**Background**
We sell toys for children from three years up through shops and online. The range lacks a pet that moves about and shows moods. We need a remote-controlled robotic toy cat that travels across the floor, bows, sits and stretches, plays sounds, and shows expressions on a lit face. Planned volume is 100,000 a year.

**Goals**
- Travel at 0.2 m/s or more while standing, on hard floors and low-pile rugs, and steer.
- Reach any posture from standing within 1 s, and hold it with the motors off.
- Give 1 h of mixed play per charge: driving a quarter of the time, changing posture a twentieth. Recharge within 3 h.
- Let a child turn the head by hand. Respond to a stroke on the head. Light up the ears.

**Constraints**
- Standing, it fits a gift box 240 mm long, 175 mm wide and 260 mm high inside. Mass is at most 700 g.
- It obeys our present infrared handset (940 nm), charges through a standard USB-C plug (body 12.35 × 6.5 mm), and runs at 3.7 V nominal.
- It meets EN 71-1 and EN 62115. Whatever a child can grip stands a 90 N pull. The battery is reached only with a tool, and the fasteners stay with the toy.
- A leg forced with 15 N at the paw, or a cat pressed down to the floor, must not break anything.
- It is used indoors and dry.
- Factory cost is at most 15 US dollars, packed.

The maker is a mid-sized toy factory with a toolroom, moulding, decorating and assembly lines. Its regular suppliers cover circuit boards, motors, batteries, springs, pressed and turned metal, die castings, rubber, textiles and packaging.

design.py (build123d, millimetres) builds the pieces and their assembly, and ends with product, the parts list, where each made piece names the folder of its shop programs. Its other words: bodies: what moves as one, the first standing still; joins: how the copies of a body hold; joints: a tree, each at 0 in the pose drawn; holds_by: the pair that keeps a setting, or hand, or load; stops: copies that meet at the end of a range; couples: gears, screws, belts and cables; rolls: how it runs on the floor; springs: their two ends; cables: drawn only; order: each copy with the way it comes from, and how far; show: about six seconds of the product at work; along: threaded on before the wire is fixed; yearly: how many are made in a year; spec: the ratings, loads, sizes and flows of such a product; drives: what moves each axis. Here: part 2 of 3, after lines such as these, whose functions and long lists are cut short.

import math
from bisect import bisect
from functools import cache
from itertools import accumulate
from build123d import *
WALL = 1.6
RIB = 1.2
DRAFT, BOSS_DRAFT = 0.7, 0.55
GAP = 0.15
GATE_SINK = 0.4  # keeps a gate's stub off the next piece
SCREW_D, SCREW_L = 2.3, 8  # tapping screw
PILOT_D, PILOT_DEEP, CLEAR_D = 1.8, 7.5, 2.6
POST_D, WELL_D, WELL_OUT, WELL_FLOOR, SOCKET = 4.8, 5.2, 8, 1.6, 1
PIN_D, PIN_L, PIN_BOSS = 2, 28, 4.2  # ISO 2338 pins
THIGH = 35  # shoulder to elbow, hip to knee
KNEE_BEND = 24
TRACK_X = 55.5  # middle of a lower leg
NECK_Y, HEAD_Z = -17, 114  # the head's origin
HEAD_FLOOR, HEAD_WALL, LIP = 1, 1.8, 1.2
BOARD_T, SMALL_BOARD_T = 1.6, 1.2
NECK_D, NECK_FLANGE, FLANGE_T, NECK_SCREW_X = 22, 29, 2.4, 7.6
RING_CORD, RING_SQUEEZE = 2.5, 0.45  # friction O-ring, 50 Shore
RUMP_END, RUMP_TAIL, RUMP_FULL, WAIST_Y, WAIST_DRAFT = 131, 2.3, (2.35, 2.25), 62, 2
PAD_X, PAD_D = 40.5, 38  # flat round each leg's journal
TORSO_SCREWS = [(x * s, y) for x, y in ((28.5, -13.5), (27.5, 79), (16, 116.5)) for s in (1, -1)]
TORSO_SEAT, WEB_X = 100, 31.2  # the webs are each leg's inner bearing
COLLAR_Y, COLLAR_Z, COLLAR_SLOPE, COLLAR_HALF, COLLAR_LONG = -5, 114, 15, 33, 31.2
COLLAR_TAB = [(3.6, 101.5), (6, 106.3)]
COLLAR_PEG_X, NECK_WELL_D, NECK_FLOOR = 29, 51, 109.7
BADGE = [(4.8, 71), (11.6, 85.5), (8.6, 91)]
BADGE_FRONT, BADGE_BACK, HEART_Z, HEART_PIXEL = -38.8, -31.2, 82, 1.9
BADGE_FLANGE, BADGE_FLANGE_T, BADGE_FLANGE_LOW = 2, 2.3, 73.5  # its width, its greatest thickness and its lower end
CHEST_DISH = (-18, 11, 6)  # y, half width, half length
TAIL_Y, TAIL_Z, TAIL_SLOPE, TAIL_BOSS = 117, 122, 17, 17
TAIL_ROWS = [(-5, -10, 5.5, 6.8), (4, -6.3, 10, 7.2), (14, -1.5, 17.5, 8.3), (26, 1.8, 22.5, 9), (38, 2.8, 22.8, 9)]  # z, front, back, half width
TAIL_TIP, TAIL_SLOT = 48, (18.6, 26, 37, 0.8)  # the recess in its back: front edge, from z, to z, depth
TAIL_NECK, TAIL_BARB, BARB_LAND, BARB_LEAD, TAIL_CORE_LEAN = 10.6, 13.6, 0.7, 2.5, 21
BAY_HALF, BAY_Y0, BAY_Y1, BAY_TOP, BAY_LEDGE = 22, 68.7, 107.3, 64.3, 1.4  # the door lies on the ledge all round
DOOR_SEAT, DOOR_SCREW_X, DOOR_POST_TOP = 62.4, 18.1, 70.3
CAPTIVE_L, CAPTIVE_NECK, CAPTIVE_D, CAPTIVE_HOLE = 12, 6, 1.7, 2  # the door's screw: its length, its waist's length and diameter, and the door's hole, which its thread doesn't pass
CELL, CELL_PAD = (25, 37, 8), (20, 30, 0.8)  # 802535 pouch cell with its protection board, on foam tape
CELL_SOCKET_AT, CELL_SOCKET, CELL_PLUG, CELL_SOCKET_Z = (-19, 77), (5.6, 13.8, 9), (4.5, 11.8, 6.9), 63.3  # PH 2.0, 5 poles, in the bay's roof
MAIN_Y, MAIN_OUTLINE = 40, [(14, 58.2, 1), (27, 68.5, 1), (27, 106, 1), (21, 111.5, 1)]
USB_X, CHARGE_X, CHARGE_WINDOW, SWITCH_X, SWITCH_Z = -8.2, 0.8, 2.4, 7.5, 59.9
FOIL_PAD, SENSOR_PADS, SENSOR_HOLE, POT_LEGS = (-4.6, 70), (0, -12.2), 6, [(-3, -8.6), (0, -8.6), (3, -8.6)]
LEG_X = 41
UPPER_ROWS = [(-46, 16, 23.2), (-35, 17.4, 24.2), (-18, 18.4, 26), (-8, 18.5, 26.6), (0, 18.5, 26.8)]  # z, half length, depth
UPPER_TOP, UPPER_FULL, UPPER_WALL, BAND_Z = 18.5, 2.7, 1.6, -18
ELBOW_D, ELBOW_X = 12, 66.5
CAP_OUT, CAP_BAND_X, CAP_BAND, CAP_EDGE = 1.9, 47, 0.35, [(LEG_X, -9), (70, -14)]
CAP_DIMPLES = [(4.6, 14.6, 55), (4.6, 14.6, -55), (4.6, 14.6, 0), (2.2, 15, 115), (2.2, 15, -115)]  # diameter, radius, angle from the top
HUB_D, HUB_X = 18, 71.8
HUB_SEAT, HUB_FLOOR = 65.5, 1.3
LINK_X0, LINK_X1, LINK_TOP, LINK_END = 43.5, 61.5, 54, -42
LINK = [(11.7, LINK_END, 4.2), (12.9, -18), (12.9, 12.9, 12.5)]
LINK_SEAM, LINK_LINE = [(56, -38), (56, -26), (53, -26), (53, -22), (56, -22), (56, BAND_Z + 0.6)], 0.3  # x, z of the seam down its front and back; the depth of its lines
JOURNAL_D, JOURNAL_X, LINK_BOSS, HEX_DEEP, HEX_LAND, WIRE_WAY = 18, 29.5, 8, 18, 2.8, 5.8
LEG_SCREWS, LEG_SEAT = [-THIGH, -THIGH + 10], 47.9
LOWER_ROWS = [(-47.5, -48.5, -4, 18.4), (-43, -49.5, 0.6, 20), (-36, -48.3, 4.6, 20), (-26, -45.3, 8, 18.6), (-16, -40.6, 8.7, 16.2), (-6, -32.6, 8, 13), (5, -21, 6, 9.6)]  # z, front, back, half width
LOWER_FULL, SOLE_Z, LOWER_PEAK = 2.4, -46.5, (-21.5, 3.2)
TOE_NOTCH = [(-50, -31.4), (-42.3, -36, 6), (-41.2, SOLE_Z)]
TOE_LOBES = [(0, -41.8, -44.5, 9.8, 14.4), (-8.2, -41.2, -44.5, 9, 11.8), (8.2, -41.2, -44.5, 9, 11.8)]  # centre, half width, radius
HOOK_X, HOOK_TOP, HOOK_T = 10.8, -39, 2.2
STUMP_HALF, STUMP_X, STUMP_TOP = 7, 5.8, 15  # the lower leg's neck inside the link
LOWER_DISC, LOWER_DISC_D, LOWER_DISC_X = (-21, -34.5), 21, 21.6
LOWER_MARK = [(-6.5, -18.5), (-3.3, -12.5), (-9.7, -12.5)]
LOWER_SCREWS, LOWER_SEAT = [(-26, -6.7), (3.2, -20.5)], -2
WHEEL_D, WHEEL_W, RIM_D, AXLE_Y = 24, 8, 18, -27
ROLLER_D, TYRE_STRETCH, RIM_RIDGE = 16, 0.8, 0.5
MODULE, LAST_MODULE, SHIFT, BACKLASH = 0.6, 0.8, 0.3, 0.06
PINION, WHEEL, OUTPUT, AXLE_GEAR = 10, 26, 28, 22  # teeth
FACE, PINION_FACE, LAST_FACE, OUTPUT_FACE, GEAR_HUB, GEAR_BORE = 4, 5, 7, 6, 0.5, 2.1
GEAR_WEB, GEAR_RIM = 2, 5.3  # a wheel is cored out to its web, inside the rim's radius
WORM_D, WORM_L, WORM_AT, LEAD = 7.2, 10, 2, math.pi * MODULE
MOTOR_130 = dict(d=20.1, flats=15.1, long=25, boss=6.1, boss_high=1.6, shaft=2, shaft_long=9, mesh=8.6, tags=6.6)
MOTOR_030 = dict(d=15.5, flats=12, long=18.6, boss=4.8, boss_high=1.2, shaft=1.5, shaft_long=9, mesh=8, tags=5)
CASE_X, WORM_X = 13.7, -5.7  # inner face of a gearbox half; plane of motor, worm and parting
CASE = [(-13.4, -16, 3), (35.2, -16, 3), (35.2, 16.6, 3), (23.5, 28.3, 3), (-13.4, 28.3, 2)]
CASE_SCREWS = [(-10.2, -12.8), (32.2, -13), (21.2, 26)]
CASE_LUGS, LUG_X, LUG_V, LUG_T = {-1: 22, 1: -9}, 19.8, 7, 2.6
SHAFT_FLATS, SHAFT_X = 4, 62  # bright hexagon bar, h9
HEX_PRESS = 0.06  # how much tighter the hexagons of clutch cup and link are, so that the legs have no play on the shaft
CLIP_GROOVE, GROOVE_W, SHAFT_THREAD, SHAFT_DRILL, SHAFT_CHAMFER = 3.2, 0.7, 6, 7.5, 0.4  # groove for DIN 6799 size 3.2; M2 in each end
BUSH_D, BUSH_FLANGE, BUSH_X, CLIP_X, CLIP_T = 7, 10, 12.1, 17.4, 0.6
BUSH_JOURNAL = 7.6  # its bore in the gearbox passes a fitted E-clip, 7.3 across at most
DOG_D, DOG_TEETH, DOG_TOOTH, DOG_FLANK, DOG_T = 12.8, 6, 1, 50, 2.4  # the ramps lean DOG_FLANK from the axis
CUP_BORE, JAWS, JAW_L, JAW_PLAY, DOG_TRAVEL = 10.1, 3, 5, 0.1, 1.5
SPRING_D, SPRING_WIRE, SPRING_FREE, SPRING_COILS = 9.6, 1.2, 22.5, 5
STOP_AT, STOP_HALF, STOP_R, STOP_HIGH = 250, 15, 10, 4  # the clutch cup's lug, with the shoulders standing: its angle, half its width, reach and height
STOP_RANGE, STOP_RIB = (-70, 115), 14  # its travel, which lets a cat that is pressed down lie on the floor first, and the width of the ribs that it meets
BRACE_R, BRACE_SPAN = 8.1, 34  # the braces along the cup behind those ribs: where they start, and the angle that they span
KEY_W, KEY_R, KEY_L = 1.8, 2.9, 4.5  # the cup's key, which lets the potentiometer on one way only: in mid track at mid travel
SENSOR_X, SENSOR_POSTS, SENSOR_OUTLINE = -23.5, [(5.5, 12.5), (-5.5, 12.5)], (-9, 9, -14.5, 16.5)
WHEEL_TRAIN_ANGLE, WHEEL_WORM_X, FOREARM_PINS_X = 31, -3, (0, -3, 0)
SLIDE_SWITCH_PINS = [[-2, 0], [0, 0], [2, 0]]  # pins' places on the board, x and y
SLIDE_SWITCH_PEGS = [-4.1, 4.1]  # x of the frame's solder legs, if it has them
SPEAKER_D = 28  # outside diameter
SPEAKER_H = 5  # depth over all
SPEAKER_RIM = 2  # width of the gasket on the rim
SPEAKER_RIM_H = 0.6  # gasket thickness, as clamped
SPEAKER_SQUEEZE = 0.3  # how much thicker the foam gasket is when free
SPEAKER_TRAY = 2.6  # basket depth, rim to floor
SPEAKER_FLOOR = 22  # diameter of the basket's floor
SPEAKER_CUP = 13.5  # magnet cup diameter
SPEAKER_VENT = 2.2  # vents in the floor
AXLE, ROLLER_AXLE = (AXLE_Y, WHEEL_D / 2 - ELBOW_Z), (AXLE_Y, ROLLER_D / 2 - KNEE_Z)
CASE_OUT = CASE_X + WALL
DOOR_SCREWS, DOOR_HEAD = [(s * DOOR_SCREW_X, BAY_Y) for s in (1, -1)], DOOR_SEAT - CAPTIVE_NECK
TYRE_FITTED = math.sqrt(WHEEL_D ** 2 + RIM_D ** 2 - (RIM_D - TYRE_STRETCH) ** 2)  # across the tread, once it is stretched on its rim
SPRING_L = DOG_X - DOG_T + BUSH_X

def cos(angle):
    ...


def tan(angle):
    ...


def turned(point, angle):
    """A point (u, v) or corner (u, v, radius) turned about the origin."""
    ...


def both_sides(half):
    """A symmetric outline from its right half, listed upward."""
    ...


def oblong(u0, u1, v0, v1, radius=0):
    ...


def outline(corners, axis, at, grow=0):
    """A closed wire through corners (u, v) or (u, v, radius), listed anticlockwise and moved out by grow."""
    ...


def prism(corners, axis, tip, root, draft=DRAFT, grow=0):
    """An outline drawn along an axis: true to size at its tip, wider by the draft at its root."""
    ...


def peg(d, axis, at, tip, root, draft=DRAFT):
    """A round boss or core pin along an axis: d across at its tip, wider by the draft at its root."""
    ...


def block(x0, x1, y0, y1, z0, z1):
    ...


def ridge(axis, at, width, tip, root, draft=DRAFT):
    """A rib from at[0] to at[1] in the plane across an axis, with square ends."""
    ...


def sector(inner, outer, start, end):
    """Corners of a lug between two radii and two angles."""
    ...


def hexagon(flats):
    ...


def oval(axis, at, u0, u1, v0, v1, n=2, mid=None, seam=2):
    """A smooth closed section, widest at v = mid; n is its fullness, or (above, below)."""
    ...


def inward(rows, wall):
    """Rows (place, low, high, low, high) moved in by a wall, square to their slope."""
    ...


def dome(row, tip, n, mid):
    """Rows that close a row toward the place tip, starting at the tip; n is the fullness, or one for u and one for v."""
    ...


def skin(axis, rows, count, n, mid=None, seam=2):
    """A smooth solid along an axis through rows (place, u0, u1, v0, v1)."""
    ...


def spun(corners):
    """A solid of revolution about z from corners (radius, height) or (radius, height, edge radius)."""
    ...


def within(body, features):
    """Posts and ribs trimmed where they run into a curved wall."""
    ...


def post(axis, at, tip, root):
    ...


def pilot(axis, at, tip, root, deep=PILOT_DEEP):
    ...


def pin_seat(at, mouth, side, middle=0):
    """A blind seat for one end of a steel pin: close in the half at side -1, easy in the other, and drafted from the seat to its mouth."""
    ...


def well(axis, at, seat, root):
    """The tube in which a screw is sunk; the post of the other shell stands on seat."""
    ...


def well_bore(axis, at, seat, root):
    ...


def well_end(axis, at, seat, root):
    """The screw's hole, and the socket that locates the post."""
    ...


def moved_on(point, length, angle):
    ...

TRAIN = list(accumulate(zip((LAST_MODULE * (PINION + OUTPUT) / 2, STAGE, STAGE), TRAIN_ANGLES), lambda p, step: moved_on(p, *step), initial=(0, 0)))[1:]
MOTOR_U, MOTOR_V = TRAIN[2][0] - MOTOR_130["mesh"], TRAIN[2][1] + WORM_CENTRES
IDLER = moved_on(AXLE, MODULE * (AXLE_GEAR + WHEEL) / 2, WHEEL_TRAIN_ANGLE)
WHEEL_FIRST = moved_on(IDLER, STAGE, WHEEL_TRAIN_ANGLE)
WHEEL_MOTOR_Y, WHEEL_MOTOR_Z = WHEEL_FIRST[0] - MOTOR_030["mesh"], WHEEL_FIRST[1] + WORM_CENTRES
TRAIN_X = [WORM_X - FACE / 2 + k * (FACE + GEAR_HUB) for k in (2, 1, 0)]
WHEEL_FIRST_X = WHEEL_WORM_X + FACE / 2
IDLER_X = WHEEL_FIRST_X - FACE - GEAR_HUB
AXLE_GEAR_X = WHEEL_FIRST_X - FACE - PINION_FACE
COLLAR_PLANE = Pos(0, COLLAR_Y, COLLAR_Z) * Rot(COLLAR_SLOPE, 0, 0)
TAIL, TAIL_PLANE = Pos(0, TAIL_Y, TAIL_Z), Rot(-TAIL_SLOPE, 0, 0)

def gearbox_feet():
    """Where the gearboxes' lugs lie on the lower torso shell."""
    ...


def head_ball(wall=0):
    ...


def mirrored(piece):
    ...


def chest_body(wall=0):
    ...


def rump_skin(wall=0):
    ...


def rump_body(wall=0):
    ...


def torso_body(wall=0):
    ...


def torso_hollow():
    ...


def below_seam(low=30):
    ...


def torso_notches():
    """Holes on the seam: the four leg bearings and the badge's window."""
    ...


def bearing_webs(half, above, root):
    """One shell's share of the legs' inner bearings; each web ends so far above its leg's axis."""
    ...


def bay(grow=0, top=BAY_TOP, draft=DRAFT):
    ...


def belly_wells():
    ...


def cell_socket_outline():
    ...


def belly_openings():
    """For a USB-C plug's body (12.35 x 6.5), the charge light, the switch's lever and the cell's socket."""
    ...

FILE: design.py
def make_torso_lower():
    (edge, foot, _), ((x0, y0, _), _, (x1, y1, _), _) = MAIN_OUTLINE[1], cell_socket_outline()
    with BuildPart() as shell:
        add(torso_hollow() & below_seam())
        inside = [well("z", at, TORSO_SEAT, 48) for at in TORSO_SCREWS]
        inside += [bay(WALL, BAY_TOP + WALL), bay(BAY_LEDGE + WALL) - rump_skin(WALL + RIB), *bearing_webs(JOURNAL_D / 2 + 2.5, -0.2, 45)]
        inside += [prism(oblong(x0 - RIB, x1 - 0.6, y0 - RIB, y1 + 2.4), "z", BAY_TOP + 4, BAY_TOP)]  # round the cell's socket
        inside += [post("z", at, DOOR_POST_TOP, BAY_TOP) for at in DOOR_SCREWS]
        inside += [post("z", (p.X, p.Y), p.Z, BAY_TOP if p.Y > WAIST_Y else 50) for p in gearbox_feet()]
        inside += [prism(oblong(s * (edge - 1.2), s * (edge + 1.6), MAIN_Y - 1.5, MAIN_Y + BOARD_T + 1.5), "z", 82, 50) for s in (1, -1)]  # guides of the main board
        inside += [ridge("z", [(s * 8, BADGE_BACK + 0.4), (s * 8, BADGE_BACK + 8.5)], RIB, 84, 50) for s in (1, -1)]  # back the badge
        add(within(torso_body(WALL / 2), inside))
        add(prism(oblong(-edge - 0.25, edge + 0.25, MAIN_Y - GAP, MAIN_Y + BOARD_T + GAP), "z", foot - 1, 83, BOSS_DRAFT) & prism(both_sides(MAIN_OUTLINE), "y", MAIN_Y - 1, MAIN_Y + 3, 0, 0.6), mode=Mode.SUBTRACT)
        add([bay(), bay(BAY_LEDGE - 0.1) - rump_body(WALL)], mode=Mode.SUBTRACT)
        add([post("z", at, DOOR_SEAT, BAY_TOP) for at in DOOR_SCREWS])
        add([*torso_notches(), *belly_wells(), *belly_openings()], mode=Mode.SUBTRACT)
        y, wide, long = CHEST_DISH
        add(Solid.extrude(Face(oval("z", 45, -wide, wide, y - long, y + long)), (0, 0, 20)) - chest_body(0.5), mode=Mode.SUBTRACT)
        add([hole for at in TORSO_SCREWS for hole in well_end("z", at, TORSO_SEAT, 48)], mode=Mode.SUBTRACT)
        add([pilot("z", (p.X, p.Y), p.Z, 0, 18) for p in gearbox_feet()], mode=Mode.SUBTRACT)
        add([pilot("z", at, DOOR_SEAT, BAY_TOP, CAPTIVE_L - CAPTIVE_NECK + 0.8) for at in DOOR_SCREWS], mode=Mode.SUBTRACT)
    return shell.part


def door_wells():
    return [peg(WELL_D, "z", at, DOOR_HEAD, 48, BOSS_DRAFT) for at in DOOR_SCREWS]


def make_belly_door():
    """Each screw is turned once through a hole under its thread's size. Undone, its thread lies in the pocket behind that hole and stays with the door."""
    with BuildPart() as door:
        add(bay(BAY_LEDGE - 0.15, draft=0) & rump_body())
        add(rump_body(WALL - 0.05), mode=Mode.SUBTRACT)
        add(within(rump_body(WALL / 2), [peg(WELL_OUT - 0.6, "z", at, DOOR_HEAD + WELL_FLOOR, 48, BOSS_DRAFT) for at in DOOR_SCREWS]))
        add([peg(POST_D + 0.6, "z", at, DOOR_SEAT, DOOR_HEAD + WELL_FLOOR) for at in DOOR_SCREWS])
        add(door_wells(), mode=Mode.SUBTRACT)
        for at in DOOR_SCREWS:
            add([peg(CAPTIVE_HOLE, "z", at, DOOR_HEAD, DOOR_SEAT, 0), peg(CLEAR_D + 0.2, "z", at, DOOR_HEAD + WELL_FLOOR, DOOR_SEAT)], mode=Mode.SUBTRACT)
    return door.part


def collar_ring(grow, lean=1):
    """The collar's outline drawn upward, narrower toward the top if lean is 1."""
    sizes = [(z, grow - lean * (z - COLLAR_Z) * tan(DRAFT)) for z in (98, 132)]
    return Solid.make_loft([oval("z", z, -COLLAR_HALF - g, COLLAR_HALF + g, COLLAR_Y - COLLAR_LONG - g, COLLAR_Y + COLLAR_LONG + g) for z, g in sizes], ruled=True)


def collar_tab():
    return prism(both_sides([*COLLAR_TAB, (COLLAR_TAB[1][0], 110)]), "y", -40, -30, 0)


def make_collar():
    with BuildPart() as collar:
        add(collar_ring(0))
        add(collar_ring(-WALL, -1), mode=Mode.SUBTRACT)
        add(block(-50, 50, -50, 50, -30, 0).moved(COLLAR_PLANE) - collar_tab(), mode=Mode.SUBTRACT)
        for s in (1, -1):  # lugs with pegs
            add(block(s * (COLLAR_PEG_X - 2), s * (COLLAR_HALF - 1), -3, 3, 0, 1.4).moved(COLLAR_PLANE))
            add(peg(2, "z", (s * COLLAR_PEG_X, COLLAR_Y), COLLAR_Z - 2.2, COLLAR_Z + 0.6, 0))
        add(head_ball(-0.5).moved(Pos(0, NECK_Y, HEAD_Z)), mode=Mode.SUBTRACT)
        add(block(-50, 50, -50, 50, 8.5, 40).moved(COLLAR_PLANE), mode=Mode.SUBTRACT)
    return collar.part


def make_badge():
    shield, bevel = both_sides(BADGE), BADGE_FRONT + 1.4
    heart = [(x, z) for z, row in ((2, (-1, 1)), (1, (-2, -1, 0, 1, 2)), (0, (-1, 0, 1)), (-1, (0,))) for x in row]
    flange = prism(shield, "y", BADGE_BACK - BADGE_FLANGE_T, BADGE_BACK, grow=BADGE_FLANGE) & prism(oblong(-20, 20, BADGE_FLANGE_LOW, 100), "y", bevel, BADGE_BACK)
    with BuildPart() as badge:
        add(prism(shield, "y", bevel, BADGE_BACK, grow=-0.08))
        add(prism(shield, "y", BADGE_FRONT, bevel, 45, -1.48))
        add(flange & chest_body(WALL + GAP))  # it lies along the inside of the chest wall
        add(prism(shield, "y", BADGE_FRONT + 2, BADGE_BACK, grow=-1.7), mode=Mode.SUBTRACT)
        add(prism(shield, "y", BADGE_FRONT + 0.5, BADGE_FRONT, 30, -2.6), mode=Mode.SUBTRACT)
        with BuildSketch(Plane.XZ.offset(-BADGE_FRONT - 0.5)):
            with Locations(*[(x * HEART_PIXEL, HEART_Z + (z - 0.5) * HEART_PIXEL) for x, z in heart]):
                Rectangle(1.3, 1.3)
        extrude(amount=0.4)
    return badge.part


def tail_core(below=12):
    return peg(5.8, "z", (0, 0), 43, -below).moved(Rot(-TAIL_CORE_LEAN, 0, 0))


def make_tail():
    """About the middle of its seat on the rump."""
    rows = [(z, -half, half, front, back) for z, front, back, half in TAIL_ROWS]
    under = -WALL - 0.1
    body = skin("z", rows + dome(rows[-1], TAIL_TIP, 2.3, (rows[-1][3] + rows[-1][4]) / 2)[::-1], 18, 2.1, seam=3)
    edge, low, high, deep = TAIL_SLOT
    with BuildPart() as tail:
        add(body)
        add(prism(oblong(edge, edge + 10, low, high, 2), "x", -12, 12, 0) - body.moved(Pos(0, -deep, 0)), mode=Mode.SUBTRACT)
        add(block(-20, 20, -20, 20, -20, 0).moved(TAIL_PLANE), mode=Mode.SUBTRACT)
        add(peg(TAIL_NECK - 0.1, "z", (0, 0), 3, -6, 0) & block(-20, 20, -20, 20, under - 0.5, 0.5).moved(TAIL_PLANE))  # grooved root
        barb = [(0, -BARB_LAND - BARB_LEAD), (TAIL_NECK / 2 - 0.2, -BARB_LAND - BARB_LEAD), (TAIL_BARB / 2, -BARB_LAND), (TAIL_BARB / 2, 0), (0, 0)]
        add(spun(barb).moved(Pos(0, 0, under / cos(TAIL_SLOPE)) * TAIL_PLANE))  # centred under the hole, so that it catches all round
        add(tail_core(), mode=Mode.SUBTRACT)
    return tail.part


def make_main_board():
    """Its y is the cat's z; seen from its parts' side, its x is the cat's -x."""
    with BuildPart() as board:
        with BuildSketch():
            add(Face(outline(both_sides(MAIN_OUTLINE), "z", 0)))
            with Locations(*[(x - SWITCH_X, SWITCH_Z) for x, y in SLIDE_SWITCH_PINS]):
                Circle(0.45, mode=Mode.SUBTRACT)
            with Locations(*[(x - SWITCH_X, SWITCH_Z) for x in SLIDE_SWITCH_PEGS]):
                Circle(0.75, mode=Mode.SUBTRACT)
        extrude(amount=BOARD_T)
    return board.part


# ---------------------------------------------------------------- upper leg: one shell, link, cap and hub serve all four legs
@cache
def upper_body(wall=0):
    rows = inward([(z, LEG_X - deep, LEG_X + deep, -half, half) for z, half, deep in UPPER_ROWS], wall)
    return skin("z", rows + dome(rows[-1], UPPER_TOP - wall, (2.4, 2), 0)[::-1], 20, UPPER_FULL, seam=18)


def link_prism(grow=0, x0=LINK_X0, x1=LINK_X1):
    return prism(both_sides(LINK), "x", x0, x1, DRAFT, grow + (x0 - LINK_X0) * tan(DRAFT))


def tongue_prism(grow=0):
    return prism(both_sides(LINK), "x", 70, LEG_X - 5, DRAFT, grow + 0.4)


def under_band(wall=0):
    """All below the white band but the tongue that covers the link."""
    below = prism(oblong(-30, 30, -60, BAND_Z + wall), "x", LEG_X - 6, 75)
    return below - (tongue_prism(-wall) & block(LINK_X1 if not wall else 0, 80, -30, 30, -60, 0))


def link_way():
    return prism(both_sides(LINK), "x", LINK_X1, LEG_X - 1, BOSS_DRAFT, 0.22 + GAP) & block(0, 80, -30, 30, -60, BAND_Z + 4)


def make_upper_shell():
    elbow = Pos(0, 0, -THIGH) * Rot(0, 90, 0)
    with BuildPart() as shell:
        add(upper_body())
        add([block(0, LEG_X, -30, 30, -60, 30), under_band()], mode=Mode.SUBTRACT)
        add(spun([(0, ELBOW_X - 3), (ELBOW_D / 2 + 0.3, ELBOW_X - 3), (ELBOW_D / 2, ELBOW_X, 0.7), (4, ELBOW_X), (3.7, ELBOW_X - 0.4), (0, ELBOW_X - 0.4)]).moved(elbow))
        add([upper_body(UPPER_WALL) - under_band(1.4), link_way()], mode=Mode.SUBTRACT)
        inside = [post("x", (0, z), LEG_SEAT, 70) for z in LEG_SCREWS]
        inside += [ridge("x", [(0, LEG_SCREWS[0]), (0, LEG_SCREWS[1] + 5)], RIB, LINK_X1, 70)]
        add(within(upper_body(UPPER_WALL / 2), inside))
        add([pilot("x", (0, z), LEG_SEAT, 70, 15) for z in LEG_SCREWS], mode=Mode.SUBTRACT)
        add(peg(HUB_D + 4.2, "x", (0, 0), 70, 58), mode=Mode.SUBTRACT)
        add(prism(oblong(-10, 10, UPPER_TOP - GATE_SINK, 30), "x", LEG_X, LEG_X + 15), mode=Mode.SUBTRACT)
    return shell.part


def link_bores():
    """Formed from the inner side: the screws' wells, and the way for the shaft, whose hexagon is drafted down to a land and tight over its last 6 mm."""
    hex_x, flats = SHAFT_X - HEX_DEEP, SHAFT_FLATS - HEX_PRESS
    bores = [well_bore("x", (0, z), LEG_SEAT, LINK_X0 - 1) for z in LEG_SCREWS]
    return [*bores, peg(5.1, "x", (0, 0), hex_x, JOURNAL_X - 1), peg(flats, "x", (0, 0), hex_x + 0.9, hex_x, 30), prism(hexagon(flats), "x", SHAFT_X, SHAFT_X - HEX_LAND, 0),
            prism(hexagon(flats), "x", SHAFT_X - HEX_LAND, hex_x, BOSS_DRAFT)]


def stump_slot():
    return prism(oblong(-STUMP_HALF - 0.2, STUMP_HALF + 0.2, LINK_END - 0.5, -THIGH - 5), "x", TRACK_X - STUMP_X - 0.2, LINK_X1 + 1, 3)


def link_step(half=20):
    """Above the white band the link is lower, and the shell closes over it."""
    return prism(oblong(-half, half, BAND_Z + 1.2, half), "x", LINK_TOP, LINK_X1 + 1, 3)


def link_lines():
    """The seam with its tab down front and back, as a step, and the line of the elbow round the inner side; the link is one moulding"""
    (_, low), (_, top), line_z = LINK_SEAM[0], LINK_SEAM[-1], -THIGH + 5
    panel = prism([(LINK_X0 - 1, low - 0.2), *LINK_SEAM, (LINK_X0 - 1, top + 0.2)], "y", -20, 20, 0) - link_prism(-LINK_LINE, LINK_X0 - 2)
    arc = peg(2 * LINK[1][0], "x", (0, -THIGH + 2.6), LINK_X0 + LINK_LINE, LINK_X0 - 1, 0) - peg(2 * LINK[1][0] - 1.2, "x", (0, -THIGH + 2.6), LINK_X0 + 1, LINK_X0 - 2, 0)
    return [panel, arc & block(0, 80, -20, 20, line_z, 0)]


def make_link():
    floor, edge = LINK_X0 + UPPER_WALL, LINK[0][0] + 0.3
    with BuildPart() as link:
        add(link_prism())
        add(link_lines(), mode=Mode.SUBTRACT)
        add(peg(JOURNAL_D + 4, "x", (0, 0), PAD_X + 0.3, floor))  # thrust shoulder
        add([peg(JOURNAL_D - 1.22, "x", (0, 0), JOURNAL_X, JOURNAL_X + 0.5, 45), peg(JOURNAL_D - 0.22, "x", (0, 0), JOURNAL_X + 0.5, PAD_X + 0.3)])
        for z in (-THIGH + 3, -THIGH + 6):
            add(prism(oblong(-edge - 1.3, edge + 1.3, z - 0.7, z + 0.7, 0.5), "x", 53, LINK_X1))
        add([link_prism(-UPPER_WALL, floor, LINK_X1 + 1), peg(JOURNAL_D - 3.4, "x", (0, 0), JOURNAL_X + UPPER_WALL, floor)], mode=Mode.SUBTRACT)
        add([link_step(), stump_slot()], mode=Mode.SUBTRACT)
        add(peg(LINK_BOSS, "x", (0, 0), HUB_SEAT - UPPER_WALL, JOURNAL_X + 1, BOSS_DRAFT))
        add([peg(WELL_OUT, "x", (0, z), TRACK_X - STUMP_X - 0.1, LINK_X0 + 1) for z in LEG_SCREWS])
        add(link_bores(), mode=Mode.SUBTRACT)
        for z in LEG_SCREWS:
            add([peg(CLEAR_D, "x", (0, z), LEG_SEAT - WELL_FLOOR, LEG_SEAT, 0), peg(POST_D + 0.2, "x", (0, z), LEG_SEAT, LEG_SEAT + 2, 5)], mode=Mode.SUBTRACT)
        add(peg(2.3, "x", (0, 0), SHAFT_X, HUB_SEAT, 0), mode=Mode.SUBTRACT)
        add(peg(2.6, "x", (0, -WIRE_WAY), JOURNAL_X - 1, JOURNAL_X + 2, 0), mode=Mode.SUBTRACT)  # for the motor's wires
    return link.part


def below_cap(x0=LEG_X - 6, past=5):
    (xa, za), (xb, zb) = CAP_EDGE
    return prism([(x0, -60), (xb + past, -60), (xb + past, zb + past * (zb - za) / (xb - xa)), (xa, za), (xa, 40), (x0, 40)], "y", -40, 40, 0)


def hub_seat():
    return peg(HUB_D + 2 * GATE_SINK, "x", (0, 0), HUB_SEAT, HUB_X)


def make_cap():
    with BuildPart() as cap:
        add(upper_body(-CAP_OUT - CAP_BAND))
        add([below_cap(), block(0, LEG_X - 5, -40, 40, -60, 30)], mode=Mode.SUBTRACT)
        add(block(CAP_BAND_X, 80, -30, 30, -30, 30) - upper_body(-CAP_OUT), mode=Mode.SUBTRACT)
        add(upper_body(-GAP) - peg(HUB_D + 3.4, "x", (0, 0), HUB_SEAT - UPPER_WALL, 75), mode=Mode.SUBTRACT)
        add(hub_seat(), mode=Mode.SUBTRACT)
        add(peg(2.3, "x", (0, 0), 60, HUB_X, 0), mode=Mode.SUBTRACT)
        for d, radius, angle in CAP_DIMPLES:
            add(peg(d, "x", turned((0, radius), angle), 52, 72) - upper_body(-CAP_OUT + 0.7), mode=Mode.SUBTRACT)
    return cap.part


def make_hub():
    """The leg's screw lies in its well, and holds hub, cap and link on the shaft."""
    out, top = HUB_D / 2, HUB_X - HUB_SEAT
    with BuildPart() as hub:
        add(spun([(1.15, 0), (3.8, 0), (4.1, 3.4), (5.6, 3.4), (out - 1.4, 2.4), (out - 1.2, 0), (out, 0), (out - 0.1, top - 2.2, 1), (6.6, top - 1.7), (6.2, top, 0.7),
                  (4.2, top, 0.5), (3.6, top - 0.9), (2.5, top - 0.9), (2.4, HUB_FLOOR), (1.15, HUB_FLOOR)]))
    return hub.part


# ---------------------------------------------------------------- lower leg: the left one's halves; side 1 is the outer half, -1 the inner
@cache
def lower_skin(side, wall=0):
    rows = inward([(z, -half, half, front, back) for z, front, back, half in LOWER_ROWS], wall)
    return skin("z", rows, 18, LOWER_FULL, seam=18 if side > 0 else 6)


def lower_profile(bend):
    """The side view that trims the skin: toe notch, sole, the saddle for the link, and the peak."""
    half, low = LINK[0][0] + 1.1, LINK_END + THIGH - 0.9
    saddle = [turned(corner, bend) for corner in ((half, low, 5), (-half, low, 5), (-half - 0.3, -2.5, 2))]
    return [(-60, TOE_NOTCH[0][1]), *TOE_NOTCH, (25, SOLE_Z), (25, 0), turned((half, 3), bend), *saddle, (*LOWER_PEAK, 3), (-60, LOWER_PEAK[1])]


def stump(side, bend, wall=0):
    corners = oblong(-STUMP_HALF, STUMP_HALF, -11 - 2 * wall, STUMP_TOP, 2)
    if bend:  # its rear corner stays inside the calf
        corners[1:2] = [(-2, -11 - 2 * wall), (STUMP_HALF, -8, 2)]
    return prism([turned(corner, bend) for corner in corners], "x", side * (STUMP_X - wall), -side, grow=-wall + wall * tan(DRAFT))


def gear_guard(wall=0):
    return peg(MODULE * AXLE_GEAR + 6.2 - 2 * wall, "x", AXLE, AXLE_GEAR_X - 2.2 + wall, -WHEEL_W / 2, 1.5)


@cache
def lower_body(side, front, wall=0):
    bend = 0 if front else KNEE_BEND
    with BuildPart() as body:
        add(lower_skin(side, wall) & prism(lower_profile(bend), "x", side * 25, -side, grow=-wall - 25 * tan(DRAFT)))
        add(stump(side, bend, wall * 0.85))
        if front and side < 0:
            add(gear_guard(wall * 0.9))
    return body.part.solid()


def lower_notches(side, front):
    """Holes on the seam: for the wheel or roller, the toe cap's hooks and the wires."""
    d, axle = (TYRE_FITTED, AXLE) if front else (ROLLER_D, ROLLER_AXLE)
    notch_y = TOE_NOTCH[-1][0]
    holes = [peg(d + 1.4, "x", axle, side * (WHEEL_W / 2 + 0.6), -side, 3) & block(-30, 30, -60, 30, -70, SOLE_Z + 5),
             prism(oblong(notch_y - 1.5, notch_y + 3, SOLE_Z + WALL + 0.6, HOOK_TOP + 0.2), "x", side * (HOOK_X + 0.15), -side, 3)]
    return holes + [peg(3.4, "z", (0, 0), STUMP_TOP + 0.5, STUMP_TOP - 2, 0).moved(Pos(0, 3, 0))] * front


def stump_holes(side, front):
    return [peg(POST_D + 0.4, "x", turned((0, z + THIGH), 0 if front else KNEE_BEND), side * (STUMP_X + 0.5), side * 3, 0) for z in LEG_SCREWS]


def lower_wells():
    return [well_bore("x", at, LOWER_SEAT, -22) for at in LOWER_SCREWS]


def lower_bearings(side, front):
    """Each pin's place, and the x at which this half's boss ends."""
    if not front:
        return [(ROLLER_AXLE, side * (WHEEL_W / 2 + 0.5))]
    ends = [(AXLE, WHEEL_W / 2 + 0.3, AXLE_GEAR_X), *((at, x + GEAR_HUB, x - FACE - PINION_FACE) for at, x in ((IDLER, IDLER_X), (WHEEL_FIRST, WHEEL_FIRST_X)))]
    return [(at, (outer if side > 0 else inner) + side * 0.2) for at, outer, inner in ends]


def motor_cradle(motor, x, y, z, side, root):
    """Ribs of one half round a motor whose front is at (x, y, z) and whose shaft points along +y, and the seats cut in them."""
    back, reach = y - motor["long"], motor["d"] / 4 - 0.4
    ribs = [ridge("x", [(u, z - reach), (u, z + reach)], RIB, x, root) for u in (y + RIB / 2 + 0.15, back - RIB / 2 - 0.15)]
    ribs += [ridge("x", [(u, z - reach), (u, z + reach)], RIB, x + side * (motor["flats"] / 2 + 0.05), root) for u in (y - 4, back + 7)]
    return ribs, peg(motor["boss"] + 0.1, "y", (x, z), y + 2, back - 2, 0)


@cache
def lower_half(side, front):
    with BuildPart() as half:
        add(lower_body(side, front))
        if side > 0:
            lens = [(0, 15), (LOWER_DISC_D / 2 + 0.4, 15), (LOWER_DISC_D / 2, LOWER_DISC_X - 2, 1.2), (5, LOWER_DISC_X, 12), (0, LOWER_DISC_X)]
            add(spun(lens).moved(Pos(0, *LOWER_DISC) * Rot(0, 90, 0)))
            add(prism(LOWER_MARK, "x", 8, 22) - lower_skin(side, 0.6), mode=Mode.SUBTRACT)
        add([lower_body(side, front, WALL), block(0, -side * 30, -70, 30, -70, 30)], mode=Mode.SUBTRACT)
        add(lower_notches(side, front), mode=Mode.SUBTRACT)
        inside = [peg(PIN_BOSS, "x", at, x, side * 22, 1) for at, x in lower_bearings(side, front)]
        inside += [post("x", at, LOWER_SEAT, 22) if side > 0 else well("x", at, LOWER_SEAT, -22) for at in LOWER_SCREWS]
        if front:
            ribs, seat = motor_cradle(MOTOR_030, WHEEL_WORM_X, WHEEL_MOTOR_Y, WHEEL_MOTOR_Z, side, side * 22)
            inside += [rib - seat for rib in ribs]
        if front and side > 0:  # across the tread the idler's boss is half a tube, open toward the tyre
            inside[1] -= ridge("x", [moved_on(IDLER, -reach, WHEEL_TRAIN_ANGLE) for reach in (0.4, PIN_BOSS)], 2 * PIN_BOSS, WHEEL_W / 2 + 1, IDLER_X)
        add(within(lower_skin(side, WALL / 2), inside))
        holes = [pin_seat(at, x, side, middle) for (at, x), middle in zip(lower_bearings(side, front), FOREARM_PINS_X)]
        if side > 0:
            holes += [pilot("x", at, LOWER_SEAT, 22) for at in LOWER_SCREWS]
        else:
            holes += [*lower_wells(), *(hole for at in LOWER_SCREWS for hole in well_end("x", at, LOWER_SEAT, -22))]
        add([*holes, *stump_holes(side, front)], mode=Mode.SUBTRACT)
    return half.part


def make_forearm_outer_left():
    return lower_half(1, True)


def make_forearm_inner_left():
    return lower_half(-1, True)


def make_shin_outer_left():
    return lower_half(1, False)


def make_shin_inner_left():
    return lower_half(-1, False)


def make_forearm_outer_right():
    return mirrored(lower_half(1, True))


def make_forearm_inner_right():
    return mirrored(lower_half(-1, True))


def make_shin_outer_right():
    return mirrored(lower_half(1, False))


def make_shin_inner_right():
    return mirrored(lower_half(-1, False))


@cache
def toe_body(wall=0):
    lobes = []
    for x, y, z, half, radius in TOE_LOBES:
        with BuildPart() as lobe:
            with BuildSketch(Plane((x, y, z), x_dir=(1, 0, 0), z_dir=(0, 1, 1))):
                Ellipse(half - wall, radius - wall)
                Rectangle(2 * half + 2, radius + 1, align=(Align.CENTER, Align.MAX), mode=Mode.INTERSECT)
            revolve(axis=Axis((x, y, z), (1, 0, 0)))
        lobes.append(lobe.part.solid())
    return lobes[0].fuse(*lobes[1:])


def behind_toes(grow=GAP):
    return prism([(TOE_NOTCH[-1][0] + 0.5, SOLE_Z - 5), (0, SOLE_Z - 5), (0, -20), (-60, -20), (-60, TOE_NOTCH[0][1]), *TOE_NOTCH[:-1]], "x", -30, 30, 0, grow)


def make_toe_cap():
    notch_y, low = TOE_NOTCH[-1][0], TOE_LOBES[0][2] + 0.3
    catch, rib_x = notch_y + WALL + 0.5, HOOK_X - (HOOK_T + GAP) / 2
    with BuildPart() as toes:
        add(toe_body())
        add(toe_body(UPPER_WALL), mode=Mode.SUBTRACT)
        add(within(toe_body(UPPER_WALL / 2), [ridge("z", [(s * rib_x, -60), (s * rib_x, notch_y + 1)], HOOK_T - GAP, low, -28) for s in (1, -1)]))
        add([behind_toes(), block(-30, 30, -70, 0, -70, SOLE_Z)], mode=Mode.SUBTRACT)
        for s in (1, -1):  # hooks behind the walls of the two halves
            arm = [(HOOK_X - HOOK_T, notch_y - 2.5), (HOOK_X - GAP, notch_y - 2.5), (HOOK_X - GAP, catch), (HOOK_X + 1.6, catch), (HOOK_X + 1.6, catch + HOOK_T), (HOOK_X - HOOK_T, catch + HOOK_T)]
            add(prism([(s * x, y) for x, y in arm][::s], "z", HOOK_TOP, low))
    return toes.part


def involute_gear(module, teeth, shift):
    """The outline of a spur gear of 20 degrees with full round roots, and one tooth on +x."""
    pitch = module * teeth / 2
    base, tip, root = pitch * cos(20), pitch + module * (1 + shift), pitch - module * (1.25 - shift)
    involute = lambda r: math.degrees(math.tan(math.acos(base / r)) - math.acos(base / r))
    thick = module * (math.pi / 2 + 2 * shift * tan(20)) - BACKLASH
    half = lambda r: math.degrees(thick / (2 * pitch)) + involute(pitch) - involute(r)
    radii = [base, (2 * base + tip) / 3, tip]
    with BuildSketch() as gear:
        with BuildLine():
            for k in range(teeth):
                at = 360 * k / teeth
                for way in (1, -1):
                    ThreePointArc(*[turned((r, 0), at + way * half(r)) for r in radii])
                Line(turned((tip, 0), at - half(tip)), turned((tip, 0), at + half(tip)))
                ThreePointArc(turned((base, 0), at + half(base)), turned((root, 0), at + 180 / teeth), turned((base, 0), at + 360 / teeth - half(base)))
        make_face()
    return gear.sketch


def compound_gear(module, face):
    with BuildPart() as gear:
        extrude(involute_gear(MODULE, WHEEL, -SHIFT), FACE, dir=(0, 0, 1))
        extrude(involute_gear(module, PINION, SHIFT).moved(Pos(0, 0, FACE)), face, dir=(0, 0, 1))
        add(peg(2 * GEAR_RIM, "z", (0, 0), FACE - GEAR_WEB, 0, 3), mode=Mode.SUBTRACT)
        add(peg(PIN_BOSS + 0.2, "z", (0, 0), -GEAR_HUB, FACE - GEAR_WEB))
        Cylinder(GEAR_BORE / 2, 30, mode=Mode.SUBTRACT)
    return gear.part


def make_compound_gear():
    return compound_gear(MODULE, PINION_FACE)


def make_third_gear():
    return compound_gear(LAST_MODULE, LAST_FACE)


def worm(bore):
    """One start, right-handed; the groove passes +x at z = 0."""
    tip, root = WORM_D / 2 + MODULE, WORM_D / 2 - 1.25 * MODULE
    half = lambda r: LEAD / 4 + 0.04 + (r - WORM_D / 2) * tan(20)
    section = Face(outline([(root, -half(root)), (tip + 0.1, -half(tip + 0.1)), (tip + 0.1, half(tip + 0.1)), (root, half(root))], "y", 0))
    groove = Solid.sweep(section, Wire([Edge.make_helix(LEAD, LEAD, WORM_D / 2)]), is_frenet=True)
    with BuildPart() as part:
        Cylinder(tip, WORM_L, rotation=(0, 0, 90), align=(Align.CENTER, Align.CENTER, Align.MIN))
        chamfer(part.edges().filter_by(GeomType.CIRCLE), tip - root + 0.1)
        for k in range(-1, math.ceil(WORM_L / LEAD) + 1):
            add(groove.moved(Pos(0, 0, k * LEAD)), mode=Mode.SUBTRACT)
        add(worm_bore(bore), mode=Mode.SUBTRACT)
    return part.part


def worm_bore(shaft):
    r = shaft / 2 - 0.04
    return spun([(0, 0), (r + 0.3, 0), (r, 0.4), (r, WORM_L), (0, WORM_L)])


def make_posture_worm():
    return worm(MOTOR_130["shaft"])


def make_wheel_worm():
    return worm(MOTOR_030["shaft"])


def clutch_teeth(way, phase):
    """A crown of ramped teeth on z = 0, standing toward way."""
    inner, outer, share = BUSH_D / 2 + 0.4, DOG_D / 2 - 0.2, math.pi / DOG_TEETH
    def section(r):
        foot, top = (r * math.tan(share / 2) - 0.03 + k * DOG_TOOTH / 2 * tan(DOG_FLANK) for k in (1, -1))
        return outline([(-foot, 0), (foot, 0), (top, way * DOG_TOOTH), (-top, way * DOG_TOOTH)], "x", r)
    tooth = Solid.make_loft([section(inner), section(outer)], ruled=True)
    return [tooth.moved(Rot(0, 0, phase + 360 * k / DOG_TEETH)) for k in range(DOG_TEETH)]


def make_output_gear():
    with BuildPart() as gear:
        extrude(involute_gear(LAST_MODULE, OUTPUT, -SHIFT), OUTPUT_FACE, dir=(0, 0, 1))
        add(clutch_teeth(-1, 0))
        add(spun([(5.7, 2.4), (8, 2.4), (8.1, OUTPUT_FACE), (5.6, OUTPUT_FACE)]), mode=Mode.SUBTRACT)
        Cylinder(BUSH_D / 2 + 0.1, 30, mode=Mode.SUBTRACT)
    return gear.part

def jaw_ring(root, tip, phase):
    """A tube that hangs from z = root, its last JAW_L cut into jaws; the first gap lies at the angle phase."""
    lean, half = (root - tip) * tan(BOSS_DRAFT), 90 / JAWS
    tube = spun([(CUP_BORE / 2 + lean, tip), (DOG_D / 2 - lean, tip), (DOG_D / 2, root), (CUP_BORE / 2, root)])
    return tube - [prism([turned(c, phase + 360 * k / JAWS) for c in sector(3, 9, -half, half)], "z", tip + JAW_L, tip - 1, DRAFT, JAW_PLAY / 4) for k in range(JAWS)]


def make_clutch_dog():
    """It slides in the cup's jaws, where friction has little leverage; its round bore only rides on the shaft's corners."""
    with BuildPart() as dog:
        add([peg(DOG_D, "z", (0, 0), -DOG_T, 0, 0), peg(BUSH_D - 0.1, "z", (0, 0), -DOG_T - 3, -DOG_T, 0)])
        add(jaw_ring(-DOG_T, -DOG_T - JAW_L, 180 / JAWS))
        add(clutch_teeth(1, 180 / DOG_TEETH))
        Cylinder(SHAFT_FLATS / 2 / cos(30) + 0.12, 30, mode=Mode.SUBTRACT)
    return dog.part


def bush_body(flange_d, flats):
    """z = 0 is the flange's inner face; the journal runs in the gearbox wall."""
    r, journal, flange, end = BUSH_D / 2, BUSH_JOURNAL / 2, CASE_X - BUSH_X - 0.3, CLIP_X - BUSH_X
    body = spun([(0, -OUTPUT_FACE), (r - 0.3, -OUTPUT_FACE), (r - 0.06, -OUTPUT_FACE + 0.3), (r, 0), (flange_d / 2, 0), (flange_d / 2, flange),
                 (journal, flange), (journal - 0.04, end - 0.3), (journal - 0.3, end), (0, end)])
    return body - prism(hexagon(flats), "z", -10, 15, 0) - peg(flats - 0.1, "z", (0, 0), 0.8 - OUTPUT_FACE, -OUTPUT_FACE, 35)


def make_shaft_bush():
    with BuildPart() as bush:
        add(bush_body(BUSH_FLANGE, SHAFT_FLATS + 0.1))
    return bush.part


def make_clutch_cup():
    """The shaft's other bush, pressed on: it seats the spring, passes the dog's torque to the hexagon, and carries the stop lug and the potentiometer's key."""
    flats, flange, end = SHAFT_FLATS - HEX_PRESS, CASE_X - BUSH_X - 0.3, CLIP_X - BUSH_X
    with BuildPart() as cup:
        add(bush_body(DOG_D, flats))
        add(jaw_ring(0, DOG_TRAVEL - SPRING_L, 0))
        add(prism(sector(DOG_D / 2 - 0.6, STOP_R, -STOP_AT - STOP_HALF, STOP_HALF - STOP_AT), "z", flange - STOP_HIGH, flange))
        add(prism(oblong(-KEY_W / 2, KEY_W / 2, SHAFT_FLATS / 2 + 0.1, KEY_R), "z", end + KEY_L, end))  # it passes through the mouth of the E-clip
    return cup.part


def make_clutch_spring():
    with BuildPart() as spring:
        Cylinder(SPRING_D / 2, SPRING_L, align=(Align.CENTER, Align.CENTER, Align.MIN))
        Cylinder(SPRING_D / 2 - SPRING_WIRE, SPRING_L, align=(Align.CENTER, Align.CENTER, Align.MIN), mode=Mode.SUBTRACT)
    return spring.part


def make_cross_shaft():
    corner = SHAFT_FLATS / 2 / cos(30)
    with BuildPart() as shaft:
        with BuildSketch():
            RegularPolygon(SHAFT_FLATS / 2, 6, major_radius=False)
        extrude(amount=SHAFT_X, both=True)
        for s in (1, -1):
            groove = [(CLIP_GROOVE / 2, CLIP_X), (3, CLIP_X), (3, CLIP_X + GROOVE_W), (CLIP_GROOVE / 2, CLIP_X + GROOVE_W)]
            lead_in = [(corner - SHAFT_CHAMFER, SHAFT_X), (corner + 0.1, SHAFT_X - SHAFT_CHAMFER - 0.1), (corner + 0.1, SHAFT_X)]
            hole = [(0, SHAFT_X - SHAFT_DRILL - 0.8 / tan(59)), (0.8, SHAFT_X - SHAFT_DRILL), (0.8, SHAFT_X - SHAFT_THREAD), (1, SHAFT_X - SHAFT_THREAD), (1, SHAFT_X - 0.2), (1.2, SHAFT_X), (0, SHAFT_X)]
            add([spun([(r, s * z) for r, z in cut]) for cut in (groove, lead_in, hole)], mode=Mode.SUBTRACT)
    return shaft.part


def case_wells():
    return [well_bore("x", at, WORM_X, -CASE_OUT - 1) for at in CASE_SCREWS]


def case_prism(side, wall=0):
    """A gearbox half's outside, or with wall its room."""
    tip = side * (CASE_OUT - wall)
    return prism(CASE, "x", tip, WORM_X, DRAFT, WALL - wall - abs(tip - WORM_X) * tan(DRAFT))


def motor_lead_notches():
    return [peg(1.6, "y", (WORM_X, MOTOR_V + s * MOTOR_130["tags"]), CASE[0][0] + 0.5, CASE[0][0] - WALL - 0.5, 0) for s in (1, -1)]


def stop_braces(first, second, tip):
    """They back the two stop ribs, whose middles lie at the given angles: both along the cup, the first also from the motor's cradle, the second from the third gear's boss."""
    cradle = MOTOR_U - MOTOR_130["long"] - RIB / 2 - GAP
    runs = [([turned((BRACE_R, 0), angle), turned((BRACE_R, 0), angle + s * BRACE_SPAN)], WALL) for angle, s in ((first, -1), (second, 1))]
    runs += [([(cradle, cradle * tan(first)), (cradle, MOTOR_V)], RIB), ([turned((STOP_R + RIB, 0), second), TRAIN[0]], RIB)]
    return [ridge("x", run, width, tip, -CASE_X) for run, width in runs]


def gearbox_half(side):
    """About the output, x along the shaft; side -1 holds the motor, side 1 covers the gears."""
    out, lug = side * CASE_OUT, CASE_LUGS[side]
    ends = [x - GEAR_HUB - 0.2 if side < 0 else x + FACE + face + 0.2 for x, face in zip(TRAIN_X, (LAST_FACE, PINION_FACE, PINION_FACE))]
    ribs, seat = motor_cradle(MOTOR_130, WORM_X, MOTOR_U, MOTOR_V, side, side * (CASE_X + 0.5))
    with BuildPart() as half:
        add(case_prism(side))
        add(case_prism(side, WALL), mode=Mode.SUBTRACT)
        add(peg(BUSH_JOURNAL + 3.4, "x", (0, 0), side * (CLIP_X - 0.3), out))
        add([peg(PIN_BOSS, "x", at, x, out, BOSS_DRAFT) for at, x in zip(TRAIN, ends)])
        add([rib - seat for rib in ribs])
        add(prism(oblong(lug - 3.5, lug + 3.5, LUG_V - LUG_T / 2, LUG_V + LUG_T / 2), "x", side * (LUG_X + 3), out))
        add(prism(oblong(lug - CLEAR_D / 2, lug + CLEAR_D / 2, LUG_V - 2, LUG_V + 2), "x", side * (LUG_X - CLEAR_D / 2), side * (LUG_X + 4)), mode=Mode.SUBTRACT)
        if side < 0:
            add(within(case_prism(side, WALL / 2).fuse(prism(CASE, "x", 0, WORM_X - 1, 0, -0.2)), [well("x", at, WORM_X, out) for at in CASE_SCREWS]))
            add([post("x", at, SENSOR_X, out) for at in SENSOR_POSTS])
            stops = (STOP_AT + STOP_RANGE[0] - STOP_HALF - STOP_RIB, STOP_AT + STOP_RANGE[1] + STOP_HALF)
            tip = STOP_HIGH + 0.3 - CASE_X
            add([prism(sector(DOG_D / 2 + 0.5, STOP_R + 2, angle, angle + STOP_RIB), "x", tip, -CASE_X) for angle in stops])
            add(stop_braces(*(angle + STOP_RIB / 2 for angle in stops), tip))
            add([*case_wells(), *(hole for at in CASE_SCREWS for hole in well_end("x", at, WORM_X, out))], mode=Mode.SUBTRACT)
            add([pilot("x", at, SENSOR_X, out) for at in SENSOR_POSTS], mode=Mode.SUBTRACT)
        else:
            add([post("x", at, WORM_X, out) for at in CASE_SCREWS])
            corners = [prism(oblong(u - math.copysign(1.6, u), u + math.copysign(5, u), v - 5, v + 1.6), "x", WORM_X + SOCKET + 0.2, out) for u, v in CASE_SCREWS[:2]]
            add(within(case_prism(side, WALL / 2), corners))
            add([pilot("x", at, WORM_X, out, 16) for at in CASE_SCREWS], mode=Mode.SUBTRACT)
        add([pin_seat(at, x, side) for at, x in zip(TRAIN, ends)], mode=Mode.SUBTRACT)
        add([peg(BUSH_JOURNAL + 0.2, "x", (0, 0), side * CLIP_X, side * (CASE_X - 1), 0), *motor_lead_notches()], mode=Mode.SUBTRACT)
    return half.part


def make_gearbox_base():
    return gearbox_half(-1)


def make_gearbox_cover():
    return gearbox_half(1)


def make_position_board():
    with BuildPart() as board:
        with BuildSketch():
            add(Face(outline(oblong(*SENSOR_OUTLINE, 2), "z", 0)))
            Circle(SENSOR_HOLE / 2, mode=Mode.SUBTRACT)
            with Locations(*SENSOR_POSTS):
                Circle(1.35, mode=Mode.SUBTRACT)
        extrude(amount=SMALL_BOARD_T)
    return board.part


def rim_ridge():  # it seats the tyre
    return [(RIM_D / 2, -1.5), (RIM_D / 2 + RIM_RIDGE, 0), (RIM_D / 2, 1.5)]


def make_wheel():
    """z points to the geared side."""
    half = WHEEL_W / 2
    with BuildPart() as wheel:
        add(spun([(0, -half - 0.3), (2.2, -half - 0.3), (2.3, -half), (RIM_D / 2 - 0.4, -half), (RIM_D / 2 - 0.05, -half + 0.4), *rim_ridge(), (RIM_D / 2 - 0.05, half), (0, half)]))
        extrude(involute_gear(MODULE, AXLE_GEAR, SHIFT).moved(Pos(0, 0, half)), -AXLE_GEAR_X - half, dir=(0, 0, 1))
        with BuildSketch(Plane.XY.offset(-half)):
            Circle(RIM_D / 2 - 1.4)
            Circle(2.4, mode=Mode.SUBTRACT)
            for angle in (0, 90):
                Rectangle(RIM_D, RIB + 0.1, rotation=angle, mode=Mode.SUBTRACT)
        extrude(amount=WHEEL_W - 1.6, taper=DRAFT, mode=Mode.SUBTRACT)
        add(spun([(2.6, half + 0.6), (4.4, half + 0.6), (4.5, -AXLE_GEAR_X), (2.5, -AXLE_GEAR_X)]), mode=Mode.SUBTRACT)
        add(peg(GEAR_BORE + 0.1, "z", (0, 0), 2 - half, -half - 0.3, 2), mode=Mode.SUBTRACT)  # leads the pin in
        Cylinder(GEAR_BORE / 2, 30, mode=Mode.SUBTRACT)
    return wheel.part


def make_tyre():
    half, bore = WHEEL_W / 2, (RIM_D - TYRE_STRETCH) / 2
    with BuildPart() as tyre:
        add(spun([(bore, -half), (WHEEL_D / 2, -half, 1.2), (WHEEL_D / 2, half, 1.2), (bore, half), *((r - TYRE_STRETCH / 2, -z) for r, z in rim_ridge())]))
        with PolarLocations(WHEEL_D / 2, 20, 9):
            Box(1, 1, WHEEL_W, mode=Mode.SUBTRACT)
    return tyre.part


def make_roller():
    half, r = WHEEL_W / 2, ROLLER_D / 2
    with BuildPart() as roller:
        rim = [(GEAR_BORE / 2, -half - 0.3), (2.3, -half - 0.3), (2.4, -0.9), (r - 1.9, -0.9), (r - 1.7, -half), (r - 0.15, -half, 0.8), (r, 0)]
        add(spun([*rim, *((a, -b, *rest) for a, b, *rest in rim[-2::-1])]))
    return roller.part


# ---------------------------------------------------------------- bought parts
def pan_screw(d, long, head, high, point):
    with BuildPart() as screw:
        add(spun([(0, -long), (point[0], -long), (d / 2, -long + point[1]), (d / 2, 0), (head / 2, 0), (head / 2, high, high * 0.55), (0, high)]))
        with Locations((0, 0, high)):
            Box(head * 0.55, 0.5, high, mode=Mode.SUBTRACT)
            Box(0.5, head * 0.55, high, mode=Mode.SUBTRACT)
    return screw.part


def make_screw():
    return pan_screw(SCREW_D, SCREW_L, 4.4, 1.9, (0.25, 1.85))


def make_captive_screw():
    with BuildPart() as screw:
        add(pan_screw(SCREW_D, CAPTIVE_L, 4.4, 1.9, (0.25, 1.85)))
        add(spun(oblong(CAPTIVE_D / 2, SCREW_D, -CAPTIVE_NECK, 0)), mode=Mode.SUBTRACT)
    return screw.part


def make_leg_screw():
    return pan_screw(2, 10, 4, 1.6, (0.75, 0.25))


def make_pin():
    with BuildPart() as pin:
        Cylinder(PIN_D / 2, PIN_L, align=(Align.CENTER, Align.CENTER, Align.MIN))
        chamfer(pin.edges().filter_by(GeomType.CIRCLE), 0.2)
    return pin.part


def make_e_clip():
    with BuildPart() as clip:
        with BuildSketch():
            Circle(3.5)
            Circle(CLIP_GROOVE / 2, mode=Mode.SUBTRACT)
            Rectangle(4, 2.7, align=(Align.MIN, Align.CENTER), mode=Mode.SUBTRACT)
        extrude(amount=CLIP_T)
    return clip.part


def make_friction_ring():
    with BuildPart() as ring:
        Torus((NECK_D + RING_CORD) / 2, RING_CORD / 2)
    return ring.part


def motor_can(motor):
    """The front lies on z = 0 and the flats face y."""
    down = (Align.CENTER, Align.CENTER, Align.MAX)
    with BuildPart() as can:
        with BuildSketch():
            Circle(motor["d"] / 2)
            Rectangle(motor["d"] + 1, motor["flats"], mode=Mode.INTERSECT)
        extrude(amount=-motor["long"])
        fillet(can.faces().sort_by(Axis.Z)[-1].edges(), 0.9)
        add(peg(motor["boss"], "z", (0, 0), motor["boss_high"], -motor["long"] - 1.5, 0))
        with Locations(*[(s * motor["tags"], 0, -motor["long"]) for s in (1, -1)]):
            Box(0.4, 2, 2, align=down)  # terminals
        add(peg(motor["shaft"] + 0.04, "z", (0, 0), 2, -2.6, 0), mode=Mode.SUBTRACT)
    return can.part


def motor_shaft(motor):  # knurled under the worm
    with BuildPart() as shaft:
        add(peg(motor["shaft"], "z", (0, 0), motor["shaft_long"], -2.5, 0))
        chamfer(shaft.edges().group_by(Axis.Z)[-1], 0.2)
    return shaft.part


def make_posture_motor():
    return motor_can(MOTOR_130)


def make_posture_motor_shaft():
    return motor_shaft(MOTOR_130)


def make_wheel_motor():
    return motor_can(MOTOR_030)


def make_wheel_motor_shaft():
    return motor_shaft(MOTOR_030)


def make_potentiometer():
    with BuildPart() as body:
        with BuildSketch():
            Circle(7)
            Rectangle(9, 8, align=(Align.CENTER, Align.MAX))
            Circle(4.05, mode=Mode.SUBTRACT)
        extrude(amount=4.4)
        add(peg(10.1, "z", (0, 0), 1.5, 3, 0), mode=Mode.SUBTRACT)
        with Locations(*POT_LEGS):
            Box(1, 1.6, 0.3, align=(Align.CENTER, Align.CENTER, Align.MIN))
    return body.part


def make_potentiometer_rotor():
    with BuildPart() as rotor:
        add([peg(8, "z", (0, 0), 0.2, 4.6, 0), peg(10, "z", (0, 0), 1.55, 2.95, 0)])
        add([prism(hexagon(SHAFT_FLATS + 0.04), "z", -1, 6, 0), block(-KEY_W / 2 - GAP, KEY_W / 2 + GAP, -KEY_R - GAP, 0, -1, 6)], mode=Mode.SUBTRACT)
    return rotor.part


def make_speaker_basket():
    a, b, g = SPEAKER_D / 2 - SPEAKER_RIM - 0.8, SPEAKER_FLOOR / 2, -SPEAKER_RIM_H
    with BuildPart() as basket:
        with BuildSketch(Plane.XZ):  # 0.5 mm sheet, pressed to a tray with a flat rim
            with BuildLine():
                Polyline((0, -SPEAKER_TRAY), (b, -SPEAKER_TRAY), (a, g), (SPEAKER_D / 2, g), (SPEAKER_D / 2, g - 0.5), (a + 0.5, g - 0.5), (b + 0.4, -SPEAKER_TRAY - 0.5), (0, -SPEAKER_TRAY - 0.5), close=True)
            make_face()
        revolve(axis=Axis.Z)
        with PolarLocations((SPEAKER_CUP + SPEAKER_FLOOR) / 4, 6):
            Cylinder(SPEAKER_VENT / 2, 100, mode=Mode.SUBTRACT)
        with Locations((0, 0, -SPEAKER_H)):
            Cylinder(SPEAKER_CUP / 2, SPEAKER_H - SPEAKER_TRAY, align=(Align.CENTER, Align.CENTER, Align.MIN))  # the magnet in its cup
        fillet(basket.edges().group_by(Axis.Z)[0], 0.5)
    return basket.part


def make_speaker_cone():
    a, g, c = SPEAKER_D / 2 - SPEAKER_RIM, -SPEAKER_RIM_H, SPEAKER_CUP * 0.36
    roll, low = 0.07 * SPEAKER_D, -SPEAKER_TRAY + 0.6
    with BuildPart() as cone:
        with BuildSketch(Plane.XZ):  # rim, roll, cone and dome: one curve drawn twice, 0.25 mm apart
            with BuildLine():
                for up in (0, 0.25):
                    Line((a - 0.02, g + up), (a - 0.8, g + up))
                    ThreePointArc((a - 0.8, g + up), (a - 0.8 - roll / 2, g + up + 0.1 * roll), (a - 0.8 - roll, g + up))
                    Line((a - 0.8 - roll, g + up), (c, low + up))
                    ThreePointArc((c, low + up), (c / 2, low + up + 0.19 * c), (0, low + up + 0.25 * c))
                Line((a - 0.02, g), (a - 0.02, g + 0.25))
                Line((0, low + 0.25 * c), (0, low + 0.25 * c + 0.25))
            make_face()
        revolve(axis=Axis.Z)
    return cone.part


def make_speaker_gasket():
    with BuildPart() as gasket:
        with BuildSketch(Plane.XY.offset(-SPEAKER_RIM_H)):
            Circle(SPEAKER_D / 2)
            Circle(SPEAKER_D / 2 - SPEAKER_RIM, mode=Mode.SUBTRACT)
        extrude(amount=SPEAKER_RIM_H + SPEAKER_SQUEEZE)
    return gasket.part


def make_speaker_terminals():
    wide = (SPEAKER_FLOOR - SPEAKER_CUP) / 2 - 0.6
    with BuildPart() as terminals:
        with Locations((0, -(SPEAKER_FLOOR + SPEAKER_CUP) / 4, -SPEAKER_TRAY - 0.5)):
            Box(SPEAKER_CUP * 0.38, wide, 0.6, align=(Align.CENTER, Align.CENTER, Align.MAX))
        with Locations((-SPEAKER_CUP * 0.1, -(SPEAKER_FLOOR + SPEAKER_CUP) / 4, -SPEAKER_TRAY - 1.1), (SPEAKER_CUP * 0.1, -(SPEAKER_FLOOR + SPEAKER_CUP) / 4, -SPEAKER_TRAY - 1.1)):
            Cylinder(min(wide, SPEAKER_CUP * 0.2) * 0.4, 0.2, align=(Align.CENTER, Align.CENTER, Align.MAX))  # solder
    return terminals.part


def make_cell():
    with BuildPart() as cell:
        Box(*CELL, align=(Align.CENTER, Align.CENTER, Align.MIN))
        fillet(cell.edges().filter_by(Axis.Y), 2)
    return cell.part


def make_cell_pad():
    with BuildPart() as pad:
        Box(*CELL_PAD, align=(Align.CENTER, Align.CENTER, Align.MAX))
    return pad.part


def make_cell_socket():
    """Its mouth is at z = 0."""
    with BuildPart() as socket:
        Box(*CELL_SOCKET, align=(Align.CENTER, Align.CENTER, Align.MIN))
        Box(CELL_PLUG[0] + 0.04, CELL_PLUG[1] + 0.04, CELL_PLUG[2] - 1.4, align=(Align.CENTER, Align.CENTER, Align.MIN), mode=Mode.SUBTRACT)
    return socket.part


def make_cell_plug():
    with BuildPart() as housing:
        with Locations((0, 0, -1.4)):
            Box(*CELL_PLUG, align=(Align.CENTER, Align.CENTER, Align.MIN))
    return housing.part


def make_ear_led():
    with BuildPart() as led:
        add(spun([(0, 0), (1.9, 0), (1.9, 1), (1.5, 1), (1.5, 5.15, 1.4), (0, 5.15)]))
        with Locations((1.25, 0, -2), (-1.25, 0, -2)):
            Box(0.5, 0.5, 4)
    return led.part


def make_touch_foil():
    with BuildPart() as foil:
        add(head_ball(HEAD_WALL + 0.02) & block(-12, 12, -21, -5, 85, 110))
        add(head_ball(HEAD_WALL + 0.17), mode=Mode.SUBTRACT)
    return foil.part
